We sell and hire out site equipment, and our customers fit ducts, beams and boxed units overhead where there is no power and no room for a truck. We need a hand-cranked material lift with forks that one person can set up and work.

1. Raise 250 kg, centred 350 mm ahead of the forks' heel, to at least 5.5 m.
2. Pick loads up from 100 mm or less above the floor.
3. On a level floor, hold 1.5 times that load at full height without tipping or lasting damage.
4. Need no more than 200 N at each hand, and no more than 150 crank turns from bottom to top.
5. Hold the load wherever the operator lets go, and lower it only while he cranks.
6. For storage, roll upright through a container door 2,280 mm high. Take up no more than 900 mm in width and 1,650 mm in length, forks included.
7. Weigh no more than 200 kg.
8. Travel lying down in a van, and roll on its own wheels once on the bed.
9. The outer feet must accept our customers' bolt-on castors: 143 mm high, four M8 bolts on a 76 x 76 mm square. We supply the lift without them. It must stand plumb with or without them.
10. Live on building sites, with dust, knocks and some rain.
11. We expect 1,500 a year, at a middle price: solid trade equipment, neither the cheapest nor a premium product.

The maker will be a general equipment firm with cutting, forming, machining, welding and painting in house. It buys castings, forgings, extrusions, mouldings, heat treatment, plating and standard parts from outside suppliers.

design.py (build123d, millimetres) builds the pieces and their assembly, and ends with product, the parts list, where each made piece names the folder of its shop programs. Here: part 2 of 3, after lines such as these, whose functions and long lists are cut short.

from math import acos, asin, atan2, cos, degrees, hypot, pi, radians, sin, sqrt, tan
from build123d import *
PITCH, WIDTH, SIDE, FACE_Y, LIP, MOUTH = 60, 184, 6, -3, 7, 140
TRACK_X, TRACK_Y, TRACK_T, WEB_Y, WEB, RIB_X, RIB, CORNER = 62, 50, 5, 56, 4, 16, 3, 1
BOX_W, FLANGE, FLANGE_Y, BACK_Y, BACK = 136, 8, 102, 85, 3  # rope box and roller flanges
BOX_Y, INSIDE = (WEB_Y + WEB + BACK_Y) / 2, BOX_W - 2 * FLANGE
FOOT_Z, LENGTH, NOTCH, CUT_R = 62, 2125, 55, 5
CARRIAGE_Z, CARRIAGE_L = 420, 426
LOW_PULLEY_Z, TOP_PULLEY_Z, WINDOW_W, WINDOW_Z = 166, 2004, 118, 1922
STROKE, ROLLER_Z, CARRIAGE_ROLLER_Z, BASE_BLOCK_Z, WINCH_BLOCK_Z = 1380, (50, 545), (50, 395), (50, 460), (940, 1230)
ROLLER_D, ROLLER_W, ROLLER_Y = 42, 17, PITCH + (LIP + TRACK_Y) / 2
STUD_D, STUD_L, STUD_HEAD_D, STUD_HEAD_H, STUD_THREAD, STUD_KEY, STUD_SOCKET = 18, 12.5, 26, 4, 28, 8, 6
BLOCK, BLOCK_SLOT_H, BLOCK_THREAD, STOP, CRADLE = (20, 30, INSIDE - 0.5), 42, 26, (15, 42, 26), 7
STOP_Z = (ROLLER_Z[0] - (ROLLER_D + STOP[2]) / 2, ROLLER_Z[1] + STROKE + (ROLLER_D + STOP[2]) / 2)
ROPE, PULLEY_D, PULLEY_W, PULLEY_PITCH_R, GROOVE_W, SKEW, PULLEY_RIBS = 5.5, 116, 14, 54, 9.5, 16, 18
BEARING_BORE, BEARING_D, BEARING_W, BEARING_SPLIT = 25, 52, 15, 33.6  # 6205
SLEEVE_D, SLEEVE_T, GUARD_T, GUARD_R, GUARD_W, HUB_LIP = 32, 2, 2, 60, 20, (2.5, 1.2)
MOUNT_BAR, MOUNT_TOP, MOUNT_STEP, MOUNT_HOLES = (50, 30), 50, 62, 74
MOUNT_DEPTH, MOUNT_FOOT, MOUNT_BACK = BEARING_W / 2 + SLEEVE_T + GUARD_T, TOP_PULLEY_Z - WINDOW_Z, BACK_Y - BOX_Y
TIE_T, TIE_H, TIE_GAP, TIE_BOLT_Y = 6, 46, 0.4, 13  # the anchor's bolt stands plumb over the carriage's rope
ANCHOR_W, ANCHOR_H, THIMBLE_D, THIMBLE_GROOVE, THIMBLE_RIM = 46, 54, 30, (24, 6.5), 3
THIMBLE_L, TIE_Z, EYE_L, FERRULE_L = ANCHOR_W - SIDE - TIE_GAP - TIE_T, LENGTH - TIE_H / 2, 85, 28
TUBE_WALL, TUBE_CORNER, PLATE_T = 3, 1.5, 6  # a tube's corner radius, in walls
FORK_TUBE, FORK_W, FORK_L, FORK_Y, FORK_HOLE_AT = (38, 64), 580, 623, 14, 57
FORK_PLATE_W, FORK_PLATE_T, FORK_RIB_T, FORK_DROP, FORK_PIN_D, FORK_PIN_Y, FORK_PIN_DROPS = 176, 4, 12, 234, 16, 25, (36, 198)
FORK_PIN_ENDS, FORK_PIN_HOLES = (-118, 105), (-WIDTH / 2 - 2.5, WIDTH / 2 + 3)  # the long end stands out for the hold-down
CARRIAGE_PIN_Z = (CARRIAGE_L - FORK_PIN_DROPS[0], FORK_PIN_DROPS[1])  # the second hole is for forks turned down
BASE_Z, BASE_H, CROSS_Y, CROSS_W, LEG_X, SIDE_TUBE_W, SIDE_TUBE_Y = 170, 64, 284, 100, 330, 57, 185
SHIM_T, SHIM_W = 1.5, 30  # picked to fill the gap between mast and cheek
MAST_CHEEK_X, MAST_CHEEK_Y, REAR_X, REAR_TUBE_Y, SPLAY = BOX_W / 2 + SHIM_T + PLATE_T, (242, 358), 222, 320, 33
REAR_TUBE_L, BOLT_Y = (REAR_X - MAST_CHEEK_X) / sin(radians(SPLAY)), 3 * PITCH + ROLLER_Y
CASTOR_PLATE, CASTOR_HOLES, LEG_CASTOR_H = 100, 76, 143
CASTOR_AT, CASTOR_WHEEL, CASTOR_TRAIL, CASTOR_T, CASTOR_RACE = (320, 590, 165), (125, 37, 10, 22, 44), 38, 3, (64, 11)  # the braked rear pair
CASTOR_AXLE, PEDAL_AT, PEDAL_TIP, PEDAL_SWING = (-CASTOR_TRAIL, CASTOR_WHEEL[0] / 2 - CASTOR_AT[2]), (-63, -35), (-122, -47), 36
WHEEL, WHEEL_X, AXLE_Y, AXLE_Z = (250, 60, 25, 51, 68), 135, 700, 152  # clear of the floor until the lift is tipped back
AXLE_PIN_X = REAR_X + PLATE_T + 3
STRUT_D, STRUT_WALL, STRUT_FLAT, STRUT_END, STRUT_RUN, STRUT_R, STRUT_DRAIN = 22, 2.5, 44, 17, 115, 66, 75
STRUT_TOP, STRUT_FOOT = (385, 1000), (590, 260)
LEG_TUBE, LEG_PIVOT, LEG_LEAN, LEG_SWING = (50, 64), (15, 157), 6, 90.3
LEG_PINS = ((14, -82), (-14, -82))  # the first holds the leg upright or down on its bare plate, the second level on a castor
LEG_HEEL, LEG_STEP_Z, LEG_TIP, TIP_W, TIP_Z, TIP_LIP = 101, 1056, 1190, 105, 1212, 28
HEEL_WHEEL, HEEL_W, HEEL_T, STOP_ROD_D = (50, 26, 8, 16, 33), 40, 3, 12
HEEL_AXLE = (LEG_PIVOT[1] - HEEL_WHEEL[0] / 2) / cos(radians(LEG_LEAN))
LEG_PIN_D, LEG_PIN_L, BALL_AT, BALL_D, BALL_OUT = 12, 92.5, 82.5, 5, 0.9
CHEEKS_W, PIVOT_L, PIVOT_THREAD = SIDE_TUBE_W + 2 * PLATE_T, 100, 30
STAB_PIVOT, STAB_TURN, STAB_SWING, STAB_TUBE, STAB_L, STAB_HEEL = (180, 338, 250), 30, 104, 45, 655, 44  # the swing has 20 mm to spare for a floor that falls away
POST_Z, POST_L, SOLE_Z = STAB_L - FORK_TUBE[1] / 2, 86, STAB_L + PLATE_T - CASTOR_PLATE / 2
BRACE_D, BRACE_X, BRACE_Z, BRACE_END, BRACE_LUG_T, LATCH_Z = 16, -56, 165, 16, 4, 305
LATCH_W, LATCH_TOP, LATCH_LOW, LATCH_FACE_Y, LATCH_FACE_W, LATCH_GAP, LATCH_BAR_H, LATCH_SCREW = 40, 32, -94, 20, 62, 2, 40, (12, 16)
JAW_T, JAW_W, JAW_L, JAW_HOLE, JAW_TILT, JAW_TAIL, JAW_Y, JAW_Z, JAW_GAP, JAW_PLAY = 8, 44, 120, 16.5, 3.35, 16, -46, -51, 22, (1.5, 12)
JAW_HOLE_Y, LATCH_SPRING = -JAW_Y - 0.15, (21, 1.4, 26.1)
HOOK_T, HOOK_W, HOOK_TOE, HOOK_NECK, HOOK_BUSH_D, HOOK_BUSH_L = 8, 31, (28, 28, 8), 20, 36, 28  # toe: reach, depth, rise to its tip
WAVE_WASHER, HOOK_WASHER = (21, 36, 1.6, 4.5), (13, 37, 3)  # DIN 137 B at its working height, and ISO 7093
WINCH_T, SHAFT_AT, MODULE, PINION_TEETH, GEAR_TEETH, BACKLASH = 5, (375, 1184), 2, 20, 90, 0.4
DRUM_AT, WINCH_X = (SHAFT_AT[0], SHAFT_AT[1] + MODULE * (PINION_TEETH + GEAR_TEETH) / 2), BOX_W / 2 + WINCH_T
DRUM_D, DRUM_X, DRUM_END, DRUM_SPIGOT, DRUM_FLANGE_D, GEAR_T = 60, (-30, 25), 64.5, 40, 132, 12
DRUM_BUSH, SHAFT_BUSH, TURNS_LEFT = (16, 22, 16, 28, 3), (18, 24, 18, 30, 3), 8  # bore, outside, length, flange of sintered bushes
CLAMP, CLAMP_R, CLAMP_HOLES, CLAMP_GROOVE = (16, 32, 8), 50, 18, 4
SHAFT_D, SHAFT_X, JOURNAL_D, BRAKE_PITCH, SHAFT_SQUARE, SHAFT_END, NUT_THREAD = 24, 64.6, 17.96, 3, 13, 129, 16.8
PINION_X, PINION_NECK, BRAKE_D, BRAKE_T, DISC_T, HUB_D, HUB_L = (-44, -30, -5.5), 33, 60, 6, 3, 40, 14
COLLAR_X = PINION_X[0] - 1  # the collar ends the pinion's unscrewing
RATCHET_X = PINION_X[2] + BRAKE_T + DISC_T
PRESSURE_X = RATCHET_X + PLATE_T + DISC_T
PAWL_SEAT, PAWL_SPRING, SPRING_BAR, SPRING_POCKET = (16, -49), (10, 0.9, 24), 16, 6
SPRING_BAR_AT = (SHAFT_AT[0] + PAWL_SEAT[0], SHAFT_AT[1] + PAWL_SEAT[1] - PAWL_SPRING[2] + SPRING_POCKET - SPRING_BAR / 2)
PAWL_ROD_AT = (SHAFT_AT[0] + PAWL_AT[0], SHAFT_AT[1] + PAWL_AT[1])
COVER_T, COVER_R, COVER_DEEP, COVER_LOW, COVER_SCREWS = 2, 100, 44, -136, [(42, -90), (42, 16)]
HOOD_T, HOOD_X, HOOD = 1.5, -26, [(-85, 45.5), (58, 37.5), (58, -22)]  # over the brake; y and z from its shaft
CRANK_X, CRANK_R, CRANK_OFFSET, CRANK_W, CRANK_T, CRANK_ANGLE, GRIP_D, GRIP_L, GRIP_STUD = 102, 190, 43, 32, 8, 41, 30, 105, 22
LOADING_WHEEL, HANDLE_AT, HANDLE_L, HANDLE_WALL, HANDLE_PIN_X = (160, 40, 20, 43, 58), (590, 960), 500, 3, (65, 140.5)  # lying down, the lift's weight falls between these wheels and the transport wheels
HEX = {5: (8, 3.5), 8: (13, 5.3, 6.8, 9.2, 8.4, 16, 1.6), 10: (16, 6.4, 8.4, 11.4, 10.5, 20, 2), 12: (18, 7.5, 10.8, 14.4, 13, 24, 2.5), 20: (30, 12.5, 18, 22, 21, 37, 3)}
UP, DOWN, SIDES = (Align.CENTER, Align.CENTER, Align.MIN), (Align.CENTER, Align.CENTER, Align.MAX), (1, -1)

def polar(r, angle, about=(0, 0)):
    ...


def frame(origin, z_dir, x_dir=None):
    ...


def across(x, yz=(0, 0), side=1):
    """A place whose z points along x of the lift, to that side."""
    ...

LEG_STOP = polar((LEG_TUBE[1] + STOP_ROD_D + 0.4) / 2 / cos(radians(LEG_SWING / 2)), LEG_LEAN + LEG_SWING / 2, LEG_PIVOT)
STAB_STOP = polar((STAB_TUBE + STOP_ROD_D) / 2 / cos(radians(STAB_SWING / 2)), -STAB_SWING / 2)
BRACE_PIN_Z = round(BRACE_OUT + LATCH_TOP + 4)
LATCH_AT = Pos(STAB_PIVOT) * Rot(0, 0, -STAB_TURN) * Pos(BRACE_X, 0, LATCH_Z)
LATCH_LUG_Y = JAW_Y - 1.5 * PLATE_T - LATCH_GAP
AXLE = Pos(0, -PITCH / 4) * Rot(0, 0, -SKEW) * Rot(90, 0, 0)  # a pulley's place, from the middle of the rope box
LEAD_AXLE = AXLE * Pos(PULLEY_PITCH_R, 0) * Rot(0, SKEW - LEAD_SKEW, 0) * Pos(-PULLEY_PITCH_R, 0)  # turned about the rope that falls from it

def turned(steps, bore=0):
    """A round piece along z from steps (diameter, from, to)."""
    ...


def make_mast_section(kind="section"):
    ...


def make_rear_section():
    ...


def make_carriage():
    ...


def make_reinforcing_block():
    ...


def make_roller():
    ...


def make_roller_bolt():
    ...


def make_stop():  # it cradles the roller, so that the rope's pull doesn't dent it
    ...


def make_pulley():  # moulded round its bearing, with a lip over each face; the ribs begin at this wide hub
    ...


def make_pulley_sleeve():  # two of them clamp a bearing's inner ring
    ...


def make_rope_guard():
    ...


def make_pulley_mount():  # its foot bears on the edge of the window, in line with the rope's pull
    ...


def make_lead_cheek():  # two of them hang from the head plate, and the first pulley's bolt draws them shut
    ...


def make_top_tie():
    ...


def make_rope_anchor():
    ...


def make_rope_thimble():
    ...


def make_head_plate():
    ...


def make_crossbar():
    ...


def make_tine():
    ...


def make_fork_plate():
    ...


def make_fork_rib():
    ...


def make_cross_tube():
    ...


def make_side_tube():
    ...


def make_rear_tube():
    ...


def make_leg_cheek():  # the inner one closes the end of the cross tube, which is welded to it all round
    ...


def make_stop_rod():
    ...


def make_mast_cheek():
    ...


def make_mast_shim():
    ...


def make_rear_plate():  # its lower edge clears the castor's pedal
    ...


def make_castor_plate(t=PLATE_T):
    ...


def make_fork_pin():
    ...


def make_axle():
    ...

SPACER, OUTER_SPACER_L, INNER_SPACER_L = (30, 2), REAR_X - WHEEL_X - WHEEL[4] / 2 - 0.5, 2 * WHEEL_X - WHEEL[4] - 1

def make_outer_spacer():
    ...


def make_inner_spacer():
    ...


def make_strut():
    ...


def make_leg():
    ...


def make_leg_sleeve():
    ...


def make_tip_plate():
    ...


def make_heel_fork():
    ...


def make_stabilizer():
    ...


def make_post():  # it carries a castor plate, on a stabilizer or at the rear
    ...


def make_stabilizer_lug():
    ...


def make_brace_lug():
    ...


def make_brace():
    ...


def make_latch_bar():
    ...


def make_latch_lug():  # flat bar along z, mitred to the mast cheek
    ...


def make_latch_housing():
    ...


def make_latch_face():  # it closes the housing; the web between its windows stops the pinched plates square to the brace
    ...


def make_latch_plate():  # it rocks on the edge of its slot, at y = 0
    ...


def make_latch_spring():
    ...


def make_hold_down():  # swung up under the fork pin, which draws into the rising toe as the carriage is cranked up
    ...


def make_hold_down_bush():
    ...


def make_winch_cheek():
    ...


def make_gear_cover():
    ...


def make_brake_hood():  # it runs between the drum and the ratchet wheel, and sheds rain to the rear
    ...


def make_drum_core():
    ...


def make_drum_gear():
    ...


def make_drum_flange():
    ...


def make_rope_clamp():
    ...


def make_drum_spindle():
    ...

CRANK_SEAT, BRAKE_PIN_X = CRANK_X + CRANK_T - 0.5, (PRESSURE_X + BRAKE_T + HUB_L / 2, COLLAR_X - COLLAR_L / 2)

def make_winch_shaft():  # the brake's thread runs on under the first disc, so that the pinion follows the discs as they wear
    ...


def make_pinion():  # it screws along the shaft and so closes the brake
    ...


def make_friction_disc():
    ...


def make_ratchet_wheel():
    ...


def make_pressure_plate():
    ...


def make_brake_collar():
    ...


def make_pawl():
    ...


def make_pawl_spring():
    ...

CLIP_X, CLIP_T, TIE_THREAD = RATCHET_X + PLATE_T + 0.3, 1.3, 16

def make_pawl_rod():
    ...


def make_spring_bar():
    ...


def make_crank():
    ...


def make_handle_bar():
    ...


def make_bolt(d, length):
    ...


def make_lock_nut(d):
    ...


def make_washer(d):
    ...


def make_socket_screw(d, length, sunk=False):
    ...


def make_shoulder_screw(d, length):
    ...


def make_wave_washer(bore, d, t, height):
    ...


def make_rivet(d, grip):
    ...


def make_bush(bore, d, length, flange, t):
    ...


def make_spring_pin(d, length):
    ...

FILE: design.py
def make_wheel(d, w, bore, boss, hub):  # tread, centre and bearing as one
    with BuildPart() as part:
        Cylinder(d / 2, w)
        fillet(part.edges().filter_by(GeomType.CIRCLE), 0.16 * w)
        with Locations((0, 0, w / 2), (0, 0, -w / 2)):
            Cylinder(0.36 * d, 0.6 * w, mode=Mode.SUBTRACT)
        Cylinder(boss / 2, hub)
        Hole(bore / 2 + 0.1)
    return part.part


def make_castor_top():  # plate, upper race and king pin
    (race, high), crown = CASTOR_RACE, -2 * CASTOR_T - CASTOR_RACE[1]
    with BuildPart() as part:
        add(make_castor_plate(CASTOR_T).moved(Pos(0, 0, -CASTOR_T)))
        add(turned([(race - 6, -CASTOR_T - high / 2, -CASTOR_T), (12, crown - 3, 0), (18, crown - 3, crown - 0.2)]))
    return part.part


def make_castor_fork():
    (race, high), (_, _, axle, _, hub) = CASTOR_RACE, CASTOR_WHEEL
    top = -CASTOR_T - high
    with BuildPart() as part:
        with BuildSketch(Plane.XZ):
            Polygon((race / 2, top), (-race / 2, top), polar(12, 170, PEDAL_AT), polar(20, 225, CASTOR_AXLE), polar(20, 315, CASTOR_AXLE), (race / 2, top - high), align=None)
        extrude(amount=hub / 2 + CASTOR_T, both=True)
        with Locations((0, 0, top - CASTOR_T)):
            Box(2 * CASTOR_WHEEL[0], hub, CASTOR_AT[2], align=DOWN, mode=Mode.SUBTRACT)
        add(turned([(race, top, top + high / 2)]))
        Hole(6.1)
        for (x, z), d in ((CASTOR_AXLE, axle), (PEDAL_AT, 5)):
            with Locations(frame((x, hub / 2 + CASTOR_T, z), (0, 1, 0))):
                add(make_rivet(d, hub + 2 * CASTOR_T))
    return part.part


def make_castor_pedal():
    with BuildPart() as part:
        with BuildSketch(Plane.XZ):
            with BuildLine():
                Line(PEDAL_AT, PEDAL_TIP)
            trace(line_width=CASTOR_T)
            with Locations(PEDAL_AT):
                Circle(4)
                Circle(2.6, mode=Mode.SUBTRACT)
        extrude(amount=CASTOR_WHEEL[4] / 2 - 0.4, both=True)
    return part.part


def make_detent_pin():
    d = LEG_PIN_D
    with BuildPart() as part:
        add(turned([(d, -LEG_PIN_L, 0), (d + 5, 0, 3), (6, 3, 14)]))
        chamfer(part.edges().sort_by(Axis.Z)[0], 0.15 * d)
        with Locations(across(d / 2, (0, -BALL_AT))):
            Hole(BALL_D / 2 + 0.02, BALL_D + 0.1)
        with Locations((0, -15, 10)):
            Torus(15, 1.2)
    return part.part


def make_r_clip():
    with BuildPart() as part:
        with BuildLine():
            FilletPolyline((-28, 0), (46, 0), (46, 20), (22, 20), (12, 9.9), (-10, 9.9), (-22, 18), radius=6)
        with BuildSketch(Plane.YZ.offset(-28)):
            Circle(1.95)
        sweep()
    return part.part


def make_grip(bore, depth):
    with BuildPart() as part:
        Cylinder(GRIP_D / 2, GRIP_L, align=UP)
        fillet(part.edges().filter_by(GeomType.CIRCLE), 3)
        Cylinder(bore / 2, depth, align=UP, mode=Mode.SUBTRACT)
    return part.part


def make_grip_spindle():
    return turned([(10, -GRIP_STUD, 0), (18, 0, 4), (12, 4, GRIP_L - 10)])


def make_rope_coil():
    with BuildPart() as part:
        with BuildSketch(Plane.XZ), Locations(*[((DRUM_D + ROPE) / 2, DRUM_X[1] - 1.7 * ROPE - 0.95 * ROPE * k) for k in range(TURNS_LEFT)]):
            Circle(ROPE / 2)
        revolve(axis=Axis.Z)
    return part.part


def make_rope_eye():
    r = (THIMBLE_GROOVE[0] + ROPE) / 2
    lean = degrees(asin(r / EYE_L))
    ends, tangents = [polar(FERRULE_L - 3, 90 - s * lean, (0, -EYE_L)) for s in SIDES], [polar(r, -lean), polar(r, 180 + lean)]
    with BuildPart() as part:
        with BuildLine(Plane.YZ) as loop:
            Line(ends[0], tangents[0])
            ThreePointArc(tangents[0], (0, r), tangents[1])
            Line(tangents[1], ends[1])
        with BuildSketch(Plane(loop.line @ 0, z_dir=loop.line % 0)):
            Circle(ROPE / 2)
        sweep()
        add(turned([(2 * ROPE + 4, -EYE_L, FERRULE_L - EYE_L)]))
    return part.part


if __name__ == "__main__":
    stages = [Pos(0, (3 - k) * PITCH, FOOT_Z) for k in range(4)] + [Pos(0, -PITCH, CARRIAGE_Z)]  # rear section first, carriage last
    sections, carriage = stages[:4], stages[4]
    levels = [BASE_BLOCK_Z] + [ROLLER_Z] * 3 + [CARRIAGE_ROLLER_Z]
    blocks = [stage * Pos(0, ROLLER_Y, z) for stage, zs in zip(stages, levels) for z in zs] + [stages[0] * Pos(0, ROLLER_Y, z) for z in WINCH_BLOCK_Z]
    rollers = [block * across(s * BOX_W / 2, side=s) for block in blocks[2:10] for s in SIDES]
    stops = [(stage * Pos(0, ROLLER_Y - PITCH, z), s, up) for stage in sections for z, up in zip(STOP_Z, SIDES) for s in SIDES]
    mounts = [stage * Pos(0, BOX_Y, TOP_PULLEY_Z) for stage in sections[1:]] + [stage * Pos(0, BOX_Y, LOW_PULLEY_Z) * Rot(180, 0, 0) for stage in stages[1:]]
    lead, sleeve_end = stages[0] * Pos(0, BOX_Y, TOP_PULLEY_Z) * LEAD_AXLE, BEARING_W / 2 + SLEEVE_T
    pulleys = [lead] + [mount * AXLE for mount in mounts]
    bearings = [at * Pos(0, 0, -BEARING_W / 2) for at in pulleys]
    walls = [BACK] * 3 + [WEB] * 4
    tie_bolts = [(stage * Pos(0, TIE_BOLT_Y, TIE_Z), s) for stage in sections for s in SIDES][:-1]
    anchor = stages[3] * Pos(-WIDTH / 2, TIE_BOLT_Y, TIE_Z)
    fork = carriage * Pos(0, 0, CARRIAGE_L)
    fork_pin = carriage * across(0, (FORK_PIN_Y, CARRIAGE_PIN_Z[0]), -1) * Rot(0, 0, 180)
    fork_head = fork_pin * across(0, (0, FORK_PIN_HOLES[1]))
    legs = [Pos(s * LEG_X, *LEG_PIVOT) * Rot(LEG_LEAN, 0, 0) for s in SIDES]
    stabs = [Pos(s * STAB_PIVOT[0], *STAB_PIVOT[1:]) * Rot(0, 0, 90 - s * (90 + STAB_TURN)) for s in SIDES]

    latches = [Pos((stab * Pos(BRACE_X, 0, LATCH_Z)).position) * Rot(0, 0, -s * STAB_TURN) for stab, s in zip(stabs, SIDES)]
    jaws = [latch * Pos(0, JAW_Y, JAW_Z) * Rot(0, turn, 0) * Pos(0, 0, JAW_GAP / 2 + JAW_T) * Rot(JAW_TILT, 0, 0) for latch in latches for turn in (0, 180)]
    trunnions = [latch * Pos(0, y) * Rot(-90 * s, 0, 0) for latch in latches for y, s in ((JAW_Y, 1), (LATCH_FACE_Y, -1))]
    pivots = [at * across(0, side=s) for at, s in zip(legs, SIDES)] + [at * Rot(90 * s, 0, 0) for at, s in zip(stabs, SIDES)]
    leg_pins = [at * frame((s * CHEEKS_W / 2, *LEG_PINS[0]), (s, 0, 0), (0, s, 0)) for at, s in zip(legs, SIDES)]
    balls = [at * Pos(LEG_PIN_D / 2 + BALL_OUT - BALL_D / 2, 0, -BALL_AT) for at in leg_pins]
    castors = [Pos(s * CASTOR_AT[0], *CASTOR_AT[1:]) * Rot(0, 0, 90 - 90 * s) for s in SIDES]
    castor_axles = [at * Pos(CASTOR_AXLE[0], 0, CASTOR_AXLE[1]) * Rot(90, 0, 0) for at in castors]
    castor_bolts = [at * hole for at in castors for hole in GridLocations(CASTOR_HOLES, CASTOR_HOLES, 2, 2)]
    posts = [stab * across(STAB_TUBE / 2, (0, POST_Z)) for stab in stabs] + [across(s * (REAR_X + PLATE_T), (CASTOR_AT[1], CASTOR_AT[2] + PLATE_T + FORK_TUBE[1] / 2), s) for s in SIDES]
    hook = across(MAST_CHEEK_X + HOOK_BUSH_L, (BOLT_Y, FOOT_Z + BASE_BLOCK_Z[1]))

    mast_bolts = [across(s * x, (BOLT_Y, FOOT_Z + z), s) for x, zs in ((MAST_CHEEK_X, BASE_BLOCK_Z), (WINCH_X, WINCH_BLOCK_Z)) for z in zs for s in SIDES]
    del mast_bolts[2]  # the hold-down turns on this one
    hook_washer = hook * Pos(0, 0, HOOK_T + WAVE_WASHER[3])
    shaft, drum = across(0, SHAFT_AT) * Rot(0, 0, CRANK_ANGLE), across(0, DRUM_AT)
    cranks = [shaft * Rot(0, turn, 0) * Pos(0, 0, CRANK_X) for turn in (0, 180)]
    grips = [crank * Pos(CRANK_R, 0, CRANK_OFFSET + CRANK_T) for crank in cranks]
    cover = across(-WINCH_X - COVER_T, DRUM_AT)
    flange = drum * Pos(0, 0, DRUM_X[1]) * Rot(0, 0, 90)  # with the clamp uppermost, a key reaches its screws over the cheek
    clamp = flange * Pos(CLAMP_R, 0, PLATE_T)
    pawl_seat = across(RATCHET_X + PLATE_T / 2, SHAFT_AT) * Pos(PAWL_SEAT)
    strut_ends = [(s * x, at, s, t) for x, at, t in ((BOX_W / 2, STRUT_TOP, WINCH_T), (REAR_X, STRUT_FOOT, PLATE_T)) for s in SIDES]
    axle_at, flat = (AXLE_Y, AXLE_Z), Rot(90, 0, 0)
    loading_x = WINCH_X + 3.5 + LOADING_WHEEL[4] / 2
    eye = anchor * Pos(ANCHOR_W - THIMBLE_RIM - THIMBLE_GROOVE[1] / 2, 0, 0)

    def copies(part, places):
        return [place * part for place in places]

    assembly = Compound(children=[
        stages[0] * make_rear_section(),  # Rear section-1
        *copies(make_mast_section(), sections[1:]),  # Mast section
        carriage * make_carriage(),  # Carriage-1
        *copies(make_reinforcing_block(), [block * across(0) for block in blocks]),  # Reinforcing block
        *copies(make_roller(), [at * Pos(0, 0, 0.5) for at in rollers]),  # Roller
        *copies(make_roller_bolt(), rollers),  # Roller bolt
        *copies(make_stop(), [at * across(s * (WIDTH / 2 - SIDE - STOP[0] / 2), side=up) for at, s, up in stops]),  # Stop
        *copies(make_socket_screw(8, 20, sunk=True), [at * across(s * WIDTH / 2, side=s) for at, s, up in stops]),  # Stop screw
        *copies(make_pulley_mount(), mounts),  # Pulley mount
        *copies(make_socket_screw(8, 16), [at * frame((0, MOUNT_BACK + t, s * MOUNT_HOLES / 2), (0, 1, 0)) for at, t in zip(mounts, walls) for s in SIDES]),  # Mount screw
        *copies(make_rope_guard(), pulleys),  # Rope guard
        *copies(make_pulley_sleeve(), pulleys + [at * Rot(180, 0, 0) for at in pulleys]),  # Pulley sleeve
        *copies(turned([(BEARING_SPLIT, 0, BEARING_W)], BEARING_BORE), bearings),  # Inner ring
        *copies(turned([(BEARING_D, 0, BEARING_W)], BEARING_SPLIT), bearings),  # Outer ring
        *copies(make_pulley(), pulleys),  # Pulley
        *copies(make_washer(12), mast_bolts),  # Washer M12
        *copies(make_bolt(12, 35), [at * Pos(0, 0, sleeve_end) for at in pulleys[1:]] + [at * Pos(0, 0, HEX[12][6]) for at in mast_bolts]),  # Bolt M12
        *copies(make_top_tie(), [stage * Pos(0, 0, TIE_Z) for stage in sections]),  # Top tie
        stages[0] * Pos(0, 0, LENGTH) * make_head_plate(),  # Head plate-1
        *copies(make_lead_cheek(), [lead * Pos(0, 0, z) for z in (sleeve_end, -MOUNT_DEPTH - PLATE_T)]),  # Lead cheek
        lead * Pos(0, 0, sleeve_end + PLATE_T) * make_bolt(12, 50),  # Lead bolt-1
        lead * Rot(180, 0, 0) * Pos(0, 0, MOUNT_DEPTH + PLATE_T) * make_lock_nut(12),  # Lead nut-1
        *copies(make_bolt(10, 35), [at * across(s * (WIDTH / 2 - SIDE - TIE_GAP - TIE_T), side=-s) for at, s in tie_bolts]),  # Tie bolt
        *copies(make_lock_nut(10), [at * across(s * WIDTH / 2, side=s) for at, s in tie_bolts] + [anchor * across(-TIE_T, side=-1)]),  # Tie nut
        anchor * Pos(0, -TIE_BOLT_Y) * make_rope_anchor(),  # Rope anchor-1
        anchor * across(ANCHOR_W, side=-1) * make_rope_thimble(),  # Rope thimble-1
        anchor * across(ANCHOR_W + TIE_T) * make_bolt(10, 80),  # Anchor bolt-1
        eye * make_rope_eye(),  # Rope eye-1
        fork * across(0, (FORK_Y, FORK_TUBE[1] / 2)) * make_crossbar(),  # Crossbar-1
        *copies(make_tine(), [fork * frame((s * (FORK_W - FORK_TUBE[0]) / 2, FORK_Y, FORK_TUBE[1] / 2), (0, -1, 0), (s, 0, 0)) for s in SIDES]),  # Tine
        fork * Pos(0, FORK_Y - FORK_TUBE[0] / 2) * flat * make_fork_plate(),  # Fork plate-1
        *copies(make_fork_rib(), [fork * across(BOX_W / 2 - FORK_RIB_T), fork * across(-BOX_W / 2)]),  # Fork rib
        fork_pin * make_fork_pin(),  # Fork pin-1
        fork_pin * Pos(0, 0, FORK_PIN_HOLES[0]) * make_r_clip(),  # Fork clip-1
        across(0, (CROSS_Y + CROSS_W / 2, BASE_Z - BASE_H / 2)) * make_cross_tube(),  # Cross tube-1
        *copies(make_side_tube(), [Pos(s * LEG_X, SIDE_TUBE_Y, BASE_Z - SIDE_TUBE_W / 2) * Rot(-90, 0, 0) for s in SIDES]),  # Side tube
        *copies(make_leg_cheek(), [across(s * LEG_X + x) for s in SIDES for x in (-CHEEKS_W / 2, SIDE_TUBE_W / 2)]),  # Leg cheek
        *copies(make_mast_cheek(), [across(MAST_CHEEK_X - PLATE_T), across(-MAST_CHEEK_X)]),  # Mast cheek
        *copies(make_mast_shim(), [across(x, (BOLT_Y, FOOT_Z)) for x in (BOX_W / 2, -BOX_W / 2 - SHIM_T)]),  # Mast shim
        *copies(make_rear_tube(), [frame((s * MAST_CHEEK_X, REAR_TUBE_Y, BASE_Z + FORK_TUBE[1] / 2), (*polar(1, 90 - s * SPLAY), 0), (*polar(s, -s * SPLAY), 0)) for s in SIDES]),  # Rear tube
        *copies(make_rear_plate(), [across(REAR_X), across(-REAR_X - PLATE_T)]),  # Rear plate
        *copies(make_castor_plate(), castors + [stab * across(STAB_TUBE / 2 + POST_L, (0, SOLE_Z)) for stab in stabs]),  # Castor plate
        *copies(make_castor_top(), castors),  # Castor top
        *copies(make_castor_fork(), castors),  # Castor fork
        *copies(make_wheel(*CASTOR_WHEEL[:4], CASTOR_WHEEL[4] - 0.4), castor_axles),  # Castor wheel
        *copies(make_castor_pedal(), castors),  # Castor pedal
        *copies(make_bolt(8, 20), [at * Pos(0, 0, -CASTOR_T) * Rot(180, 0, 0) for at in castor_bolts]),  # Castor bolt
        *copies(make_lock_nut(8), [at * Pos(0, 0, PLATE_T) for at in castor_bolts]),  # Castor nut
        *copies(make_stabilizer_lug(), [at * Pos(0, y) * flat for at in stabs for y in (-SIDE_TUBE_W / 2, CHEEKS_W / 2)]),  # Stabilizer lug
        *copies(make_stop_rod(), [across(s * LEG_X, LEG_STOP) for s in SIDES] + [at * flat * Pos(STAB_STOP) for at in stabs]),  # Stop rod
        Pos(0, 0, LATCH_AT.position.Z) * make_latch_bar(),  # Latch bar-1
        *copies(make_latch_lug(), [at * frame((0, LATCH_LUG_Y, 0), (s, 0, 0), (0, -1, 0)) for at, s in zip(latches, SIDES)]),  # Latch lug
        across(0, axle_at) * make_axle(),  # Axle-1
        *copies(make_wheel(*WHEEL), [across(s * WHEEL_X, axle_at) for s in SIDES]),  # Transport wheel
        *copies(make_outer_spacer(), [across(s * REAR_X, axle_at, -s) for s in SIDES]),  # Outer spacer
        across(-INNER_SPACER_L / 2, axle_at) * make_inner_spacer(),  # Inner spacer-1
        *copies(make_spring_pin(5, 40), [Pos(s * AXLE_PIN_X, *axle_at) * flat for s in SIDES]),  # Axle pin
        *copies(make_strut(), [frame((s * (WINCH_X + STRUT_WALL), *STRUT_TOP), Vector(0, *STRUT_FOOT) - Vector(0, *STRUT_TOP), (s, 0, 0)) for s in SIDES]),  # Strut
        *copies(make_bolt(10, 25), [across(x + s * (t + 2 * STRUT_WALL), at, s) for x, at, s, t in strut_ends]),  # Strut bolt
        *copies(make_lock_nut(10), [across(x, at, -s) for x, at, s, t in strut_ends]),  # Strut nut
        *copies(make_leg(), legs),  # Leg
        *copies(make_leg_sleeve(), [at * across(0, spot) for at in legs for spot in ((0, 0), *LEG_PINS)] + pivots[2:]),  # Leg sleeve
        *copies(make_tip_plate(), [at * across(0) for at in legs]),  # Tip plate
        *copies(make_heel_fork(), [at * Pos(0, 0, -LEG_HEEL) * flat for at in legs]),  # Heel fork
        *copies(make_wheel(*HEEL_WHEEL), [at * across(0, (0, -HEEL_AXLE)) for at in legs]),  # Heel wheel
        *copies(make_rivet(HEEL_WHEEL[2], HEEL_W), [at * across(HEEL_W / 2, (0, -HEEL_AXLE)) for at in legs]),  # Heel rivet
        *copies(make_detent_pin(), leg_pins),  # Leg pin
        *copies(Sphere(BALL_D / 2), balls),  # Detent ball
        *copies(make_stabilizer(), [at * Rot(0, 0, 90) for at in stabs]),  # Stabilizer
        *copies(make_post(), posts),  # Post
        *copies(make_bolt(12, PIVOT_L), [at * Pos(0, 0, CHEEKS_W / 2) for at in pivots]),  # Pivot bolt
        *copies(make_washer(12), [at * Rot(180, 0, 0) * Pos(0, 0, CHEEKS_W / 2) for at in pivots]),  # Pivot washer
        *copies(make_lock_nut(12), [at * Rot(180, 0, 0) * Pos(0, 0, CHEEKS_W / 2 + HEX[12][6]) for at in pivots]),  # Pivot nut
        *copies(make_brace_lug(), [at * Pos(0, y, BRACE_Z) * flat for at in stabs for y in (-BRACE_D / 2 - 0.5, BRACE_D / 2 + 0.5 + BRACE_LUG_T)]),  # Brace lug
        *copies(make_brace(), [at * Pos(BRACE_X, 0, BRACE_Z) * Rot(0, 0, 90) for at in stabs]),  # Brace
        *copies(make_rivet(8, BRACE_D + 1 + 2 * BRACE_LUG_T), [at * Pos(BRACE_X, -BRACE_D / 2 - 0.5 - BRACE_LUG_T, BRACE_Z) * flat for at in stabs]),  # Brace rivet
        *copies(make_spring_pin(5, 28), [at * Pos(BRACE_X, 0, BRACE_Z + BRACE_PIN_Z) * flat for at in stabs] + [Pos(s * x, *HANDLE_AT) * flat for x in HANDLE_PIN_X for s in SIDES] + [fork_head]),  # Spring pin
        *copies(make_latch_housing(), latches),  # Latch housing
        *copies(make_latch_face(), [at * Pos(0, LATCH_FACE_Y + PLATE_T) * flat for at in latches]),  # Latch face
        *copies(make_latch_plate(), [at * Pos(0, 0, -JAW_T) for at in jaws]),  # Latch plate
        *copies(make_latch_spring(), [at * Pos(0, 0, JAW_Z - LATCH_SPRING[2] / 2) for at in latches]),  # Latch spring
        *copies(make_shoulder_screw(*LATCH_SCREW), trunnions),  # Latch screw
        *copies(make_washer(10), [at * Rot(180, 0, 0) * Pos(0, 0, LATCH_SCREW[1]) for at in trunnions]),  # Latch washer
        *copies(make_lock_nut(10), [at * Rot(180, 0, 0) * Pos(0, 0, LATCH_SCREW[1] + HEX[10][6]) for at in trunnions]),  # Latch nut
        hook * make_hold_down(),  # Hold-down-1
        hook * Pos(0, 0, -HOOK_BUSH_L) * make_hold_down_bush(),  # Hold-down bush-1
        hook * Pos(0, 0, HOOK_T) * make_wave_washer(*WAVE_WASHER),  # Wave washer-1
        hook_washer * turned([(HOOK_WASHER[1], 0, HOOK_WASHER[2])], HOOK_WASHER[0]),  # Hold-down washer-1
        hook_washer * Pos(0, 0, HOOK_WASHER[2]) * make_bolt(12, 80),  # Hold-down bolt-1
        *copies(make_winch_cheek(), [across(BOX_W / 2), across(-WINCH_X)]),  # Winch cheek
        cover * make_gear_cover(),  # Gear cover-1
        across((BOX_W / 2 + HOOD_X) / 2, SHAFT_AT) * make_brake_hood(),  # Brake hood-1
        *copies(make_bolt(5, 8), [cover * Pos(at) * Rot(180, 0, 0) for at in COVER_SCREWS]),  # Cover screw
        *copies(make_bush(*SHAFT_BUSH), [across(s * BOX_W / 2, SHAFT_AT, -s) for s in SIDES]),  # Shaft bush
        shaft * make_winch_shaft(),  # Winch shaft-1

        across(0, SHAFT_AT) * make_pinion(),  # Pinion-1
        *copies(make_friction_disc(), [shaft * Pos(0, 0, x) for x in (RATCHET_X - DISC_T, RATCHET_X + PLATE_T)]),  # Friction disc
        across(RATCHET_X, SHAFT_AT) * make_ratchet_wheel(),  # Ratchet wheel-1

        shaft * Pos(0, 0, PRESSURE_X) * make_pressure_plate(),  # Pressure plate-1
        shaft * Pos(0, 0, BRAKE_PIN_X[1]) * make_brake_collar(),  # Brake collar-1
        *copies(make_spring_pin(6, HUB_D), [shaft * across(0, (0, x)) for x in BRAKE_PIN_X]),  # Brake pin
        across(RATCHET_X, SHAFT_AT) * make_pawl(),  # Pawl-1
        across(0, PAWL_ROD_AT) * make_pawl_rod(),  # Pawl rod-1
        across(CLIP_X, PAWL_ROD_AT) * turned([(23, 0, CLIP_T)], 12),  # Pawl clip-1
        pawl_seat * flat * make_pawl_spring(),  # Pawl spring-1
        across(0, SPRING_BAR_AT) * make_spring_bar(),  # Spring bar-1
        *copies(make_bolt(8, 16), [across(s * WINCH_X, at, s) for s in SIDES for at in (PAWL_ROD_AT, SPRING_BAR_AT)]),  # Winch screw
        drum * make_drum_core(),  # Drum core-1
        drum * Pos(0, 0, DRUM_X[0] - GEAR_T) * make_drum_gear(),  # Drum gear-1
        flange * make_drum_flange(),  # Drum flange-1
        *copies(make_bush(*DRUM_BUSH), [across(s * DRUM_END, DRUM_AT, s) for s in SIDES]),  # Drum bush
        drum * make_drum_spindle(),  # Drum spindle-1
        across(WINCH_X, DRUM_AT) * make_bolt(10, 160),  # Drum bolt-1
        across(-WINCH_X, DRUM_AT, -1) * make_lock_nut(10),  # Drum nut-1
        drum * make_rope_coil(),  # Rope coil-1
        clamp * make_rope_clamp(),  # Rope clamp-1
        *copies(make_socket_screw(6, 14), [clamp * Pos(s * CLAMP_HOLES / 2, 0, CLAMP[2]) for s in SIDES]),  # Clamp screw
        *copies(make_crank(), cranks),  # Crank
        *copies(make_washer(12), [at * Pos(0, 0, CRANK_T) for at in cranks]),  # Crank washer
        *copies(make_lock_nut(12), [at * Pos(0, 0, CRANK_T + HEX[12][6]) for at in cranks]),  # Crank nut
        *copies(make_lock_nut(10), [at * Pos(0, 0, -CRANK_T) * Rot(180, 0, 0) for at in grips]),  # Grip nut
        *copies(make_grip_spindle(), grips),  # Grip spindle
        *copies(make_grip(12.2, GRIP_L - 14), [at * Pos(0, 0, 4.3) for at in grips]),  # Crank grip
        across(0, HANDLE_AT) * make_handle_bar(),  # Handle bar-1
        *copies(make_wheel(*LOADING_WHEEL), [across(s * loading_x, HANDLE_AT) for s in SIDES]),  # Loading wheel
        *copies(make_washer(20), [across(s * x, HANDLE_AT, s) for x in (WINCH_X, HANDLE_PIN_X[1] - 5.5) for s in SIDES]),  # Wheel washer
        *copies(make_grip(0.97 * LOADING_WHEEL[2], GRIP_L - 5), [across(s * (HANDLE_L / 2 - GRIP_L + 5), HANDLE_AT, s) for s in SIDES]),  # Handle grip
    ])

    def n(name, *numbers):
        return [f"{name}-{k}" for k in numbers]

    def span(name, last, first=1):
        return n(name, *range(first, last + 1))

    def thread(d, pitch, z0, z1, male=True):
        return {"male": male, "d": d, "pitch": pitch, "from": [0, 0, z0], "to": [0, 0, z1]}

    threads = {"Roller bolt": [thread(12, 1.75, 0, -STUD_THREAD)], "Reinforcing block": [thread(12, 1.75, s * BLOCK[2] / 2, s * (BLOCK[2] / 2 - BLOCK_THREAD), False) for s in SIDES],
               "Winch shaft": [thread(SHAFT_D, BRAKE_PITCH, COLLAR_X, RATCHET_X), *[thread(12, 1.75, s * SHAFT_END, s * (SHAFT_END - NUT_THREAD)) for s in SIDES]],
               "Pinion": [thread(SHAFT_D, BRAKE_PITCH, PINION_X[0], PINION_X[2] + BRAKE_T, False)],
               "Brace": [thread(BRACE_D, 1, BRACE_END, BRACE_PIN_Z - BRACE_END)]}  # the latch plates' edges catch in it

    def made(material, finish, *names):
        return {name: {"folder": name.lower().replace(" ", "_").replace("-", "_"), "material": material, "finish": finish, "threads": threads.get(name, [])} for name in names}

    def bought(what, material, finish, **more):
        return {"bought": what, "material": material, "finish": finish, **more}

    def point(place, x=0, y=0, z=0):
        return tuple((place * Pos(x, y, z)).position)

    def way(place, x=0, y=0, z=1):
        return tuple(Vector(point(place, x, y, z)) - Vector(point(place)))

    def hinge(name, on, place, **more):
        return {"name": name, "type": "hinge", "on": on, "moves": name, "at": point(place), "axis": way(place), **more}

    def slide(name, on, place, travel, **more):
        return {**hinge(name, on, place, range=travel, **more), "type": "slide"}

    def put(names, direction, travel):
        return {"put": names if isinstance(names, list) else [names], "from": direction, "travel": travel}

    def pair(name, first, travel, inward=1):
        """A right-hand and a left-hand copy, each from its own side."""
        return [put(f"{name}-{first + k}", (inward * s, 0, 0), travel) for k, s in enumerate(SIDES)]

    def group(name, steps, direction, travel):
        return [{"group": name, "steps": steps}, put("@" + name, direction, travel)]

    ALU, STEEL, BENT, PAINT, ZINC = "aluminium 6061-T6", "structural steel S355", "mild steel S235", "#7d86a0 paint", "zinc steel"
    RIGHT, LEFT, FRONT, REAR, ABOVE, BELOW = (1, 0, 0), (-1, 0, 0), (0, -1, 0), (0, 1, 0), (0, 0, 1), (0, 0, -1)
    stage_names, hands = ["frame", "second section", "third section", "front section", "carriage"], ["right", "left"]
    stage_pieces = ["Rear section-1", *span("Mast section", 3), "Carriage-1"]
    pulley_on = stage_names[:4] + stage_names[1:]
    lowest = FOOT_Z + ROLLER_Z[0] - CARRIAGE_Z - CARRIAGE_ROLLER_Z[0]
    highest = FOOT_Z + ROLLER_Z[1] + STROKE - CARRIAGE_Z - CARRIAGE_ROLLER_Z[1]
    travels = {**dict.fromkeys(stage_names[1:4], STROKE), "carriage": highest}
    rope_a_degree, top_layer = radians(DRUM_D / 2 + 2 * ROPE), DRUM_D / 2 + 3.3 * ROPE  # the rope lies in four layers
    drum_turn = (3 * STROKE + 2 * highest) / rope_a_degree  # two parts of the rope carry the carriage, one each section
    crank_turn, pin_out = drum_turn * GEAR_TEETH / PINION_TEETH, LEG_PIN_L + 5

    def pulley_unit(k):
        return [f"Rope guard-{k}", f"Inner ring-{k}", *n("Pulley sleeve", k, k + 8), f"Pulley mount-{k - 1}", f"Bolt M12-{k - 1}", *n("Mount screw", 2 * k - 3, 2 * k - 2)]

    def stage_copies(k):
        own = [stage_pieces[k], *n("Reinforcing block", 2 * k + 1, 2 * k + 2), *pulley_unit(k + 4), *span("Roller bolt", 4 * k, 4 * k - 3)]
        if k == 4:
            return own + ["Crossbar-1", *span("Tine", 2), "Fork plate-1", *span("Fork rib", 2), "Fork pin-1", "Spring pin-7", "Fork clip-1"]
        own += pulley_unit(k + 1) + span("Stop", 4 * k + 4, 4 * k + 1) + span("Stop screw", 4 * k + 4, 4 * k + 1) + [f"Top tie-{k + 1}", *n("Tie nut", 2 * k + 1, 2 * k + 2), f"Tie bolt-{2 * k + 1}"]
        return own + ([f"Tie bolt-{2 * k + 2}"] if k < 3 else ["Rope anchor-1", "Rope thimble-1", "Anchor bolt-1", "Rope eye-1"])

    def build_wheel(k):  # the pulley is moulded round its bearing, not pushed on
        out = way(pulleys[k - 1])
        return [{"put": [f"Inner ring-{k}", f"Outer ring-{k}"]}, put(f"Pulley-{k}", out, 20), put(f"Pulley sleeve-{k}", way(pulleys[k - 1], z=-1), 20), put(f"Pulley sleeve-{k + 8}", out, 20)]

    def fit_pulley(k):
        out, side = way(pulleys[k - 1]), FRONT if k <= 4 else REAR
        unit = [{"put": [f"Pulley mount-{k - 1}"]}, put(f"Rope guard-{k}", out, 20), *group(f"wheel {k}", build_wheel(k), out, 40), put(f"Bolt M12-{k - 1}", out, 45)]
        return [*group(f"pulley unit {k}", unit, side, 110), put(n("Mount screw", 2 * k - 3, 2 * k - 2), REAR if k <= 4 else FRONT, 80)]

    def fit_stops(first):
        return [put(n("Stop", first, first + 1), BELOW if first % 4 == 1 else ABOVE, 200), *pair("Stop screw", first, 30)]

    def build_stage(k):
        steps = [{"put": [stage_pieces[k]]}, put(n("Reinforcing block", 2 * k + 1, 2 * k + 2, *((11, 12) if k == 0 else ())), REAR, 40)]
        if k > 0:
            steps += fit_pulley(k + 4) + [step for name in ("Roller", "Roller bolt") for first in (4 * k - 3, 4 * k - 1) for step in pair(name, first, 70)]
        if k < 4:
            steps += (fit_pulley(k + 1) if k else []) + fit_stops(4 * k + 3)
            head = {0: [put("Head plate-1", ABOVE, 20), put(span("Lead cheek", 2), BELOW, 60), *group("wheel 1", [*build_wheel(1), put("Rope guard-1", way(lead, z=-1), 30)], BELOW, 100),
                        put("Lead bolt-1", way(lead), 55), put("Lead nut-1", way(lead, z=-1), 25)], 3: [put("Rope anchor-1", FRONT, 70)]}.get(k)
            steps += group(f"head {k + 1}", [{"put": [f"Top tie-{k + 1}"]}, *head], ABOVE, 200) if head else [put(f"Top tie-{k + 1}", ABOVE, 60)]
            steps += pair("Tie bolt", 2 * k + 1, 45, -1)[:1 if k == 3 else 2]
            if k == 3:
                steps += [{"group": "rope end", "steps": [{"put": ["Rope thimble-1"]}, {"put": ["Rope eye-1"], "in_place": "wound"}]},  # then swaged
                          {"put": ["@rope end"], "path": [(0, 10, 0), (0, 0, -50), (20, 0, 0), (0, -90, 0)]}, put("Anchor bolt-1", RIGHT, 90)]
            steps += pair("Tie nut", 2 * k + 1, 40)
        return steps

    def fit_pivot(k):
        return [put(f"Pivot bolt-{k}", way(pivots[k - 1]), PIVOT_L + 5), *[put(f"Pivot {name}-{k}", way(pivots[k - 1], z=-1), 35) for name in ("washer", "nut")]]

    def fit_leg(k, s):
        leg = legs[k - 1]
        weldment = [{"put": [f"Leg-{k}"]}, put(span("Leg sleeve", 3 * k, 3 * k - 2), RIGHT, 60), put(f"Tip plate-{k}", way(leg), 40), put(f"Heel fork-{k}", way(leg, z=-1), 40)]
        steps = [*group(f"leg weldment {k}", weldment, ABOVE, 10), put(f"Heel wheel-{k}", way(leg, z=-1), 60), put(f"Heel rivet-{k}", RIGHT, 60)]
        return [*group(f"leg {k}", steps, FRONT, 150), *fit_pivot(k), put(f"Leg pin-{k}", (s, 0, 0), 110),
                put(f"Detent ball-{k}", way(balls[k - 1], 1, 0, 0), 6)]  # the ball comes in its pin, and springs out past the cheek

    def fit_stabilizer(k, s):
        stab, latch, front, rear = stabs[k - 1], latches[k - 1], 2 * k - 1, 2 * k
        outward, back, forth = way(stab, 1, 0, 0), way(latch, 0, 1, 0), way(latch, 0, -1, 0)
        weldment = [{"put": [f"Stabilizer-{k}"]}, put(f"Leg sleeve-{k + 6}", back, 60), put(f"Post-{k}", outward, 30), put(f"Castor plate-{k + 2}", outward, 30), put(n("Brace lug", front, rear), way(stab, -1, 0, 0), 30)]
        return [{"group": f"stabilizer {k}", "steps": weldment}, {"put": [f"@stabilizer {k}"], "path": [(0, 0, 80), way(stab, 400, 0, 0)]}, *fit_pivot(k + 2),
                *group(f"latch {k}", [{"put": [f"Latch housing-{k}"]}, put(f"Latch face-{k}", back, 20)], ABOVE, 500),
                *[{"put": [f"Latch screw-{j}"], "path": [way(latch, 0, y, 0), way(latch, -32 * s, 0, 0), way(latch, z=500)]} for j, y in ((front, 55), (rear, -34))],
                *[{"put": [f"Latch {name}-{j}"], "path": [way(latch, 0, y, 0), way(latch, z=500)]} for j, y in ((front, -17), (rear, 17)) for name in ("washer", "nut")],
                *[put(f"Latch plate-{j}", way(jaws[j - 1], 0, 1, 0), 90) for j in (front, rear)], {"put": [f"Latch spring-{k}"], "path": [way(latch, -44 * s, 0, 0), way(latch, z=500)]},
                put(f"Brace-{k}", ABOVE, 520), put(f"Brace rivet-{k}", forth, 40), put(f"Spring pin-{k}", back, 40)]

    def wrap(k, start):
        """The rope's half turn round pulley k, from its left (-1) or right (1) side."""
        at, r = pulleys[k - 1], PULLEY_PITCH_R
        return [[pulley_on[k - 1], point(at, *polar(r, 90 - start * a)), way(at, *polar(1, 90 - start * (a - 90)), 0)] for a in (90, 45, 0, -45, -90)]

    base_welds = [(f"{a}-{i}", f"{b}-{j}") for k in (1, 2) for a, i, b, j in [
        ("Leg cheek", 3 * k - 2, "Cross tube", 1), ("Mast cheek", k, "Cross tube", 1), ("Rear tube", k, "Cross tube", 1), ("Rear tube", k, "Mast cheek", k), ("Rear plate", k, "Rear tube", k),
        ("Post", k + 2, "Rear plate", k), ("Castor plate", k, "Post", k + 2), ("Latch bar", 1, "Mast cheek", k), ("Latch lug", k, "Mast cheek", k), *[weld for j in (2 * k - 1, 2 * k) for weld in (
            ("Leg cheek", j, "Side tube", k), ("Stop rod", k, "Leg cheek", j), ("Stabilizer lug", j, "Cross tube", 1), ("Stop rod", k + 2, "Stabilizer lug", j))]]]
    other_welds = [(f"{a}-{i}", f"{b}-{j}") for k in (1, 2) for a, i, b, j in [
        *[("Leg sleeve", 3 * k - j, "Leg", k) for j in range(3)], ("Tip plate", k, "Leg", k), ("Heel fork", k, "Leg", k), ("Leg sleeve", k + 6, "Stabilizer", k), ("Post", k, "Stabilizer", k),
        ("Castor plate", k + 2, "Post", k), ("Brace lug", 2 * k - 1, "Stabilizer", k), ("Brace lug", 2 * k, "Stabilizer", k), ("Latch face", k, "Latch housing", k),
        ("Lead cheek", k, "Head plate", 1), ("Tine", k, "Crossbar", 1), ("Fork rib", k, "Crossbar", 1), ("Fork rib", k, "Fork plate", 1)]]
    other_welds += [("Fork plate-1", "Crossbar-1"), ("Head plate-1", "Top tie-1"), ("Rope anchor-1", "Top tie-4"), ("Drum gear-1", "Drum core-1"), ("Drum flange-1", "Drum core-1"), ("Brake hood-1", "Winch cheek-1")]
    presses = [(f"{a}-{k}", f"{b}-{k}") for a, b, count in [("Shaft bush", "Winch cheek", 2), ("Spring pin", "Brace", 2)] for k in range(1, count + 1)]
    presses += [(copy, host) for names, host in [(span("Drum bush", 2), "Drum core-1"), (span("Axle pin", 2), "Axle-1"), (["Brake pin-1"], "Pressure plate-1"), (["Brake pin-2"], "Brake collar-1"),
                                                 (span("Brake pin", 2), "Winch shaft-1"), (span("Spring pin", 6, 3) + span("Handle grip", 2), "Handle bar-1"), (["Spring pin-7"], "Fork pin-1")] for copy in names]

    base_steps = [{"put": ["Cross tube-1"]}, put("Leg cheek-1", RIGHT, 20), put("Leg cheek-4", LEFT, 20), *pair("Side tube", 1, 30),
                  put("Leg cheek-2", RIGHT, 20), put("Leg cheek-3", LEFT, 20), *pair("Stop rod", 1, 80),
                  put(span("Mast cheek", 2), ABOVE, 100), put(span("Stabilizer lug", 4), ABOVE, 30), *[put(f"Stop rod-{k + 3}", way(at, 0, -s, 0), 80) for k, (at, s) in enumerate(zip(stabs, SIDES))],
                  put(span("Rear tube", 2), REAR, 120), *pair("Latch lug", 1, 30), put("Latch bar-1", REAR, 60), *pair("Rear plate", 1, 20), *pair("Post", 3, 20), put(span("Castor plate", 2), BELOW, 20)]
    castor_steps = [*[put([f"Castor {name}-{k}" for name in ("top", "fork", "wheel", "pedal")], BELOW, 40) for k in (1, 2)], put(span("Castor bolt", 8), BELOW, 25), put(span("Castor nut", 8), ABOVE, 80)]
    mast_steps = build_stage(0) + [step for k in range(1, 5) for step in group(stage_names[k], build_stage(k), BELOW, LENGTH + 20) + fit_stops(4 * k - 3)]
    shaft_steps = [{"put": ["Winch shaft-1"]}, put("Pressure plate-1", RIGHT, 160), put("Brake pin-1", way(shaft, 1, 0, 0), 40), put("Friction disc-2", LEFT, 150), put("Ratchet wheel-1", LEFT, 150),
                   put("Friction disc-1", LEFT, 150), put("Pinion-1", LEFT, 140), put("Brake collar-1", LEFT, 100), put("Brake pin-2", way(shaft, 1, 0, 0), 40)]
    drum_steps = [{"put": ["Drum core-1"]}, put("Drum gear-1", LEFT, 50), put("Drum flange-1", RIGHT, 60), *pair("Drum bush", 1, 30), put("Drum spindle-1", RIGHT, 150)]
    pawl_steps = [{"put": ["Pawl rod-1"]}, put("Pawl-1", RIGHT, 80), put("Pawl clip-1", REAR, 30)]
    winch_steps = [{"put": ["Winch cheek-2"]}, put("Shaft bush-2", RIGHT, 20), *group("brake shaft", shaft_steps, RIGHT, 80), *group("drum", drum_steps, ABOVE, 200), *group("pawl", pawl_steps, BELOW, 120),
                   put("Pawl spring-1", BELOW, 40), put("Spring bar-1", BELOW, 40), *group("right cheek", [{"put": ["Winch cheek-1"]}, put("Brake hood-1", LEFT, 30), put("Shaft bush-1", LEFT, 20)], RIGHT, 80),
                   put(n("Winch screw", 1, 2), RIGHT, 30), put(n("Winch screw", 3, 4), LEFT, 30), put("Drum bolt-1", RIGHT, 170), put("Drum nut-1", LEFT, 30)]
    fork_steps = [{"put": ["Crossbar-1"]}, put(span("Tine", 2), FRONT, 60), put(span("Fork rib", 2), BELOW, 80), put("Fork plate-1", FRONT, 20)]

    product = {
        "name": "Telescoping material lift",
        "yearly": 1500,
        "pieces": {
            **made(ALU, "aluminium", "Rear section", "Mast section", "Carriage", "Reinforcing block", "Stop"),
            **made(ALU, "black aluminium", "Pulley mount"),
            **made(BENT, PAINT, "Tip plate", "Heel fork"),
            **made(BENT, ZINC, "Rope guard", "Gear cover", "Brake hood", "Crank"),
            **made("galvanised steel DX51D", ZINC, "Mast shim"),
            **made(STEEL, PAINT, "Top tie", "Rope anchor", "Head plate", "Crossbar", "Tine", "Fork plate", "Fork rib", "Cross tube", "Side tube", "Leg cheek", "Mast cheek", "Rear tube",
                   "Rear plate", "Castor plate", "Stabilizer lug", "Stop rod", "Strut", "Leg", "Leg sleeve", "Stabilizer", "Post", "Brace lug", "Hold-down", "Handle bar", "Lead cheek", "Latch lug", "Latch bar"),
            **made(STEEL, ZINC, "Axle", "Outer spacer", "Inner spacer", "Latch housing", "Latch face", "Winch cheek", "Drum core", "Drum flange", "Drum spindle", "Rope clamp", "Spring bar"),
            **made("free-cutting steel 11SMnPb30", ZINC, "Pulley sleeve", "Rope thimble", "Pressure plate", "Brake collar", "Hold-down bush"),
            **made("steel C45", ZINC, "Latch plate", "Ratchet wheel", "Pawl"),
            **made("alloy steel 42CrMo4", ZINC, "Winch shaft", "Pinion", "Drum gear", "Pawl rod", "Brace", "Fork pin"),
            **made("bolt steel 23MnB4", ZINC, "Roller bolt"),
            **made("spring steel", "steel", "Latch spring", "Pawl spring"),
            **made("acetal (POM)", "white plastic", "Roller"),
            **made("PA6-GF30", "black plastic", "Pulley"),
            **made("bakelite", "brown plastic", "Friction disc"),  # moulded phenolic brake lining
            # Screws and bolts in tapped holes are set with locking compound
            **{name: {"bought": size, "finish": ZINC} for name, size in {
                "Stop screw": "ISO10642 M8x20", "Mount screw": "ISO7380 M8x16", "Inner ring": "BEARING 6205", "Washer M12": "ISO7089 M12",
                "Bolt M12": "ISO4017 M12x35", "Tie bolt": "ISO4017 M10x35", "Tie nut": "ISO7040 M10", "Anchor bolt": "ISO4017 M10x80", "Strut bolt": "ISO4017 M10x25",
                "Strut nut": "ISO7040 M10", "Heel rivet": "RIVET 8x40", "Pivot washer": "ISO7089 M12", "Pivot nut": "ISO7040 M12", "Lead bolt": "ISO4017 M12x50", "Lead nut": "ISO7040 M12",
                "Brace rivet": "RIVET 8x25", "Latch washer": "ISO7089 M10", "Latch nut": "ISO7040 M10", "Castor bolt": "ISO4017 M8x20", "Castor nut": "ISO7040 M8",
                "Hold-down bolt": "ISO4017 M12x80", "Cover screw": "ISO4017 M5x8", "Pawl clip": "DIN6799 12", "Winch screw": "ISO4017 M8x16", "Drum bolt": "ISO4017 M10x160",
                "Drum nut": "ISO7040 M10", "Clamp screw": "ISO7380 M6x14", "Crank washer": "ISO7089 M12", "Crank nut": "ISO7040 M12", "Grip nut": "ISO7040 M10",
                "Wheel washer": "ISO7089 M20"}.items()},
            "Outer ring": {"bought": "BEARING 6205", "finish": "blackened steel"},  # steel, with a black seal on each side
            "Rope eye": bought("galvanised wire rope 7 x 19, 5.5 mm (7/32 in), 24 kN: its swaged eye", "steel", ZINC),
            "Rope coil": bought("galvanised wire rope 7 x 19, 5.5 mm (7/32 in), 24 kN: its turns on the drum", "steel", ZINC),
            "Pivot bolt": bought("hexagon bolt with plain shank, ISO 4014 M12 x 100, 8.8", "bolt steel 23MnB4", ZINC, threads=[thread(12, 1.75, PIVOT_THREAD - PIVOT_L, -PIVOT_L)]),
            "Latch screw": bought("shoulder screw 12 x 16, M10, ISO 7379, 12.9", "alloy steel 12.9", "blackened steel", threads=[thread(10, 1.5, -LATCH_SCREW[1], -LATCH_SCREW[1] - 16)]),
            "Wave washer": bought("wave spring washer DIN137 B 21 x 36 x 1.6, for M20", "spring steel", "bright steel"),
            "Hold-down washer": bought("large washer ISO7093 M12, 37 x 3, zinc steel", "steel", ZINC),
            **{f"Castor {name}": bought("swivel castor with brake, 125 x 37 PU, 165 high, plate 100 x 100, holes 76 x 76, 200 kg", material, finish, grams=grams) for name, material, finish, grams in (
                ("top", "steel", ZINC, 340), ("fork", "steel", ZINC, 520), ("wheel", "PA6", "dark grey plastic", 360), ("pedal", "steel", ZINC, 70))},
            "Fork clip": bought("R-clip 4 mm, for 16 to 20 mm pin, DIN11024, zinc-plated", "spring steel", ZINC, flexible=True),
            **dict.fromkeys(["Leg pin", "Detent ball"], bought("quick-release pin 12 x 80, with sprung ball and pull ring, stainless, 68 kN double shear", "stainless steel 304", "stainless steel")),
            "Axle pin": bought("slotted spring pin ISO 8752 5 x 40", "spring steel", "blackened steel"),

            "Spring pin": bought("slotted spring pin ISO 8752 5 x 28", "spring steel", "blackened steel"),
            "Brake pin": bought("slotted spring pin ISO 8752 6 x 40", "spring steel", "blackened steel"),
            "Transport wheel": bought("solid wheel 250 x 60, bore 25, hub 68, rubber on nylon, 295 kg", "PA6", "black rubber", grams=2075),
            "Loading wheel": bought("solid wheel 160 x 40, bore 20, hub 58, rubber on nylon, 135 kg", "PA6", "black rubber", grams=614),
            "Heel wheel": bought("solid wheel 50 x 26, bore 8, nylon, 100 kg", "PA6", "dark grey plastic"),
            "Shaft bush": bought("flanged sintered bush 18 x 24 x 18, flange 30 x 3", "sintered bronze", "bronze"),
            "Drum bush": bought("flanged sintered bush 16 x 22 x 16, flange 28 x 3", "sintered bronze", "bronze"),
            "Grip spindle": bought("revolving handle 30 x 105, M10 stud", "steel", ZINC, threads=[thread(10, 1.5, 0, -GRIP_STUD)]),
            "Crank grip": bought("revolving handle 30 x 105, M10 stud", "PP", "black plastic"),
            "Handle grip": bought("push-on hand grip 30 x 105 for 20 mm tube", "rubber", "black rubber"),
        },

        "bodies": {
            "frame": ["Cross tube-1"],
            # With its pin pulled, the fork comes out and goes in again turned down; here it is one body with the carriage
            **{stage_names[k]: stage_copies(k) for k in range(1, 5)},
            **{f"pulley {k}": [f"Pulley-{k}", f"Outer ring-{k}"] for k in range(1, 9)},
            **{f"roller {k}": [f"Roller-{k}"] for k in range(1, 17)},
            # The load screws the pinion against the loose discs, and cranking backward eases it off; here all turn with the crank
            "crank": ["Winch shaft-1", "Pinion-1", *span("Friction disc", 2), "Pressure plate-1", "Brake collar-1", *span("Brake pin", 2), *span("Crank", 2), *span("Crank washer", 2),
                      *span("Crank nut", 2), *span("Grip nut", 2), *span("Grip spindle", 2)],
            "drum": ["Drum core-1", "Drum gear-1", "Drum flange-1", *span("Drum bush", 2), "Rope coil-1", "Rope clamp-1", *span("Clamp screw", 2)],
            "ratchet": ["Ratchet wheel-1"],
            "pawl": ["Pawl-1"],
            "handle": ["Handle bar-1", *span("Spring pin", 6, 3), *span("Wheel washer", 4), *span("Handle grip", 2)],
            "hold-down": ["Hold-down-1"],
            **{f"{hand} {body}": [f"{name}-{k}" for name in names] for k, hand in enumerate(hands, 1) for body, names in {
                "leg pin": ["Leg pin"], "detent": ["Detent ball"], "heel wheel": ["Heel wheel"], "transport wheel": ["Transport wheel"], "grip": ["Crank grip"],
                "loading wheel": ["Loading wheel"], "brace": ["Brace", "Spring pin"], "castor": ["Castor fork"], "castor wheel": ["Castor wheel"], "castor brake": ["Castor pedal"]}.items()},
            **{f"{hand} latch": [f"Latch {name}-{k}" for name in ("housing", "face", "spring")] + [f"Latch {name}-{j}" for name in ("screw", "washer", "nut") for j in (2 * k - 1, 2 * k)]
               for k, hand in enumerate(hands, 1)},
            **{f"{hand} leg": [f"Leg-{k}", *span("Leg sleeve", 3 * k, 3 * k - 2), f"Tip plate-{k}", f"Heel fork-{k}", f"Heel rivet-{k}"] for k, hand in enumerate(hands, 1)},
            **{f"{hand} stabilizer": [f"Stabilizer-{k}", f"Leg sleeve-{k + 6}", f"Post-{k}", f"Castor plate-{k + 2}", *n("Brace lug", 2 * k - 1, 2 * k), f"Brace rivet-{k}"] for k, hand in enumerate(hands, 1)},
            **{f"latch plate {k}": [f"Latch plate-{k}"] for k in range(1, 5)},
        },
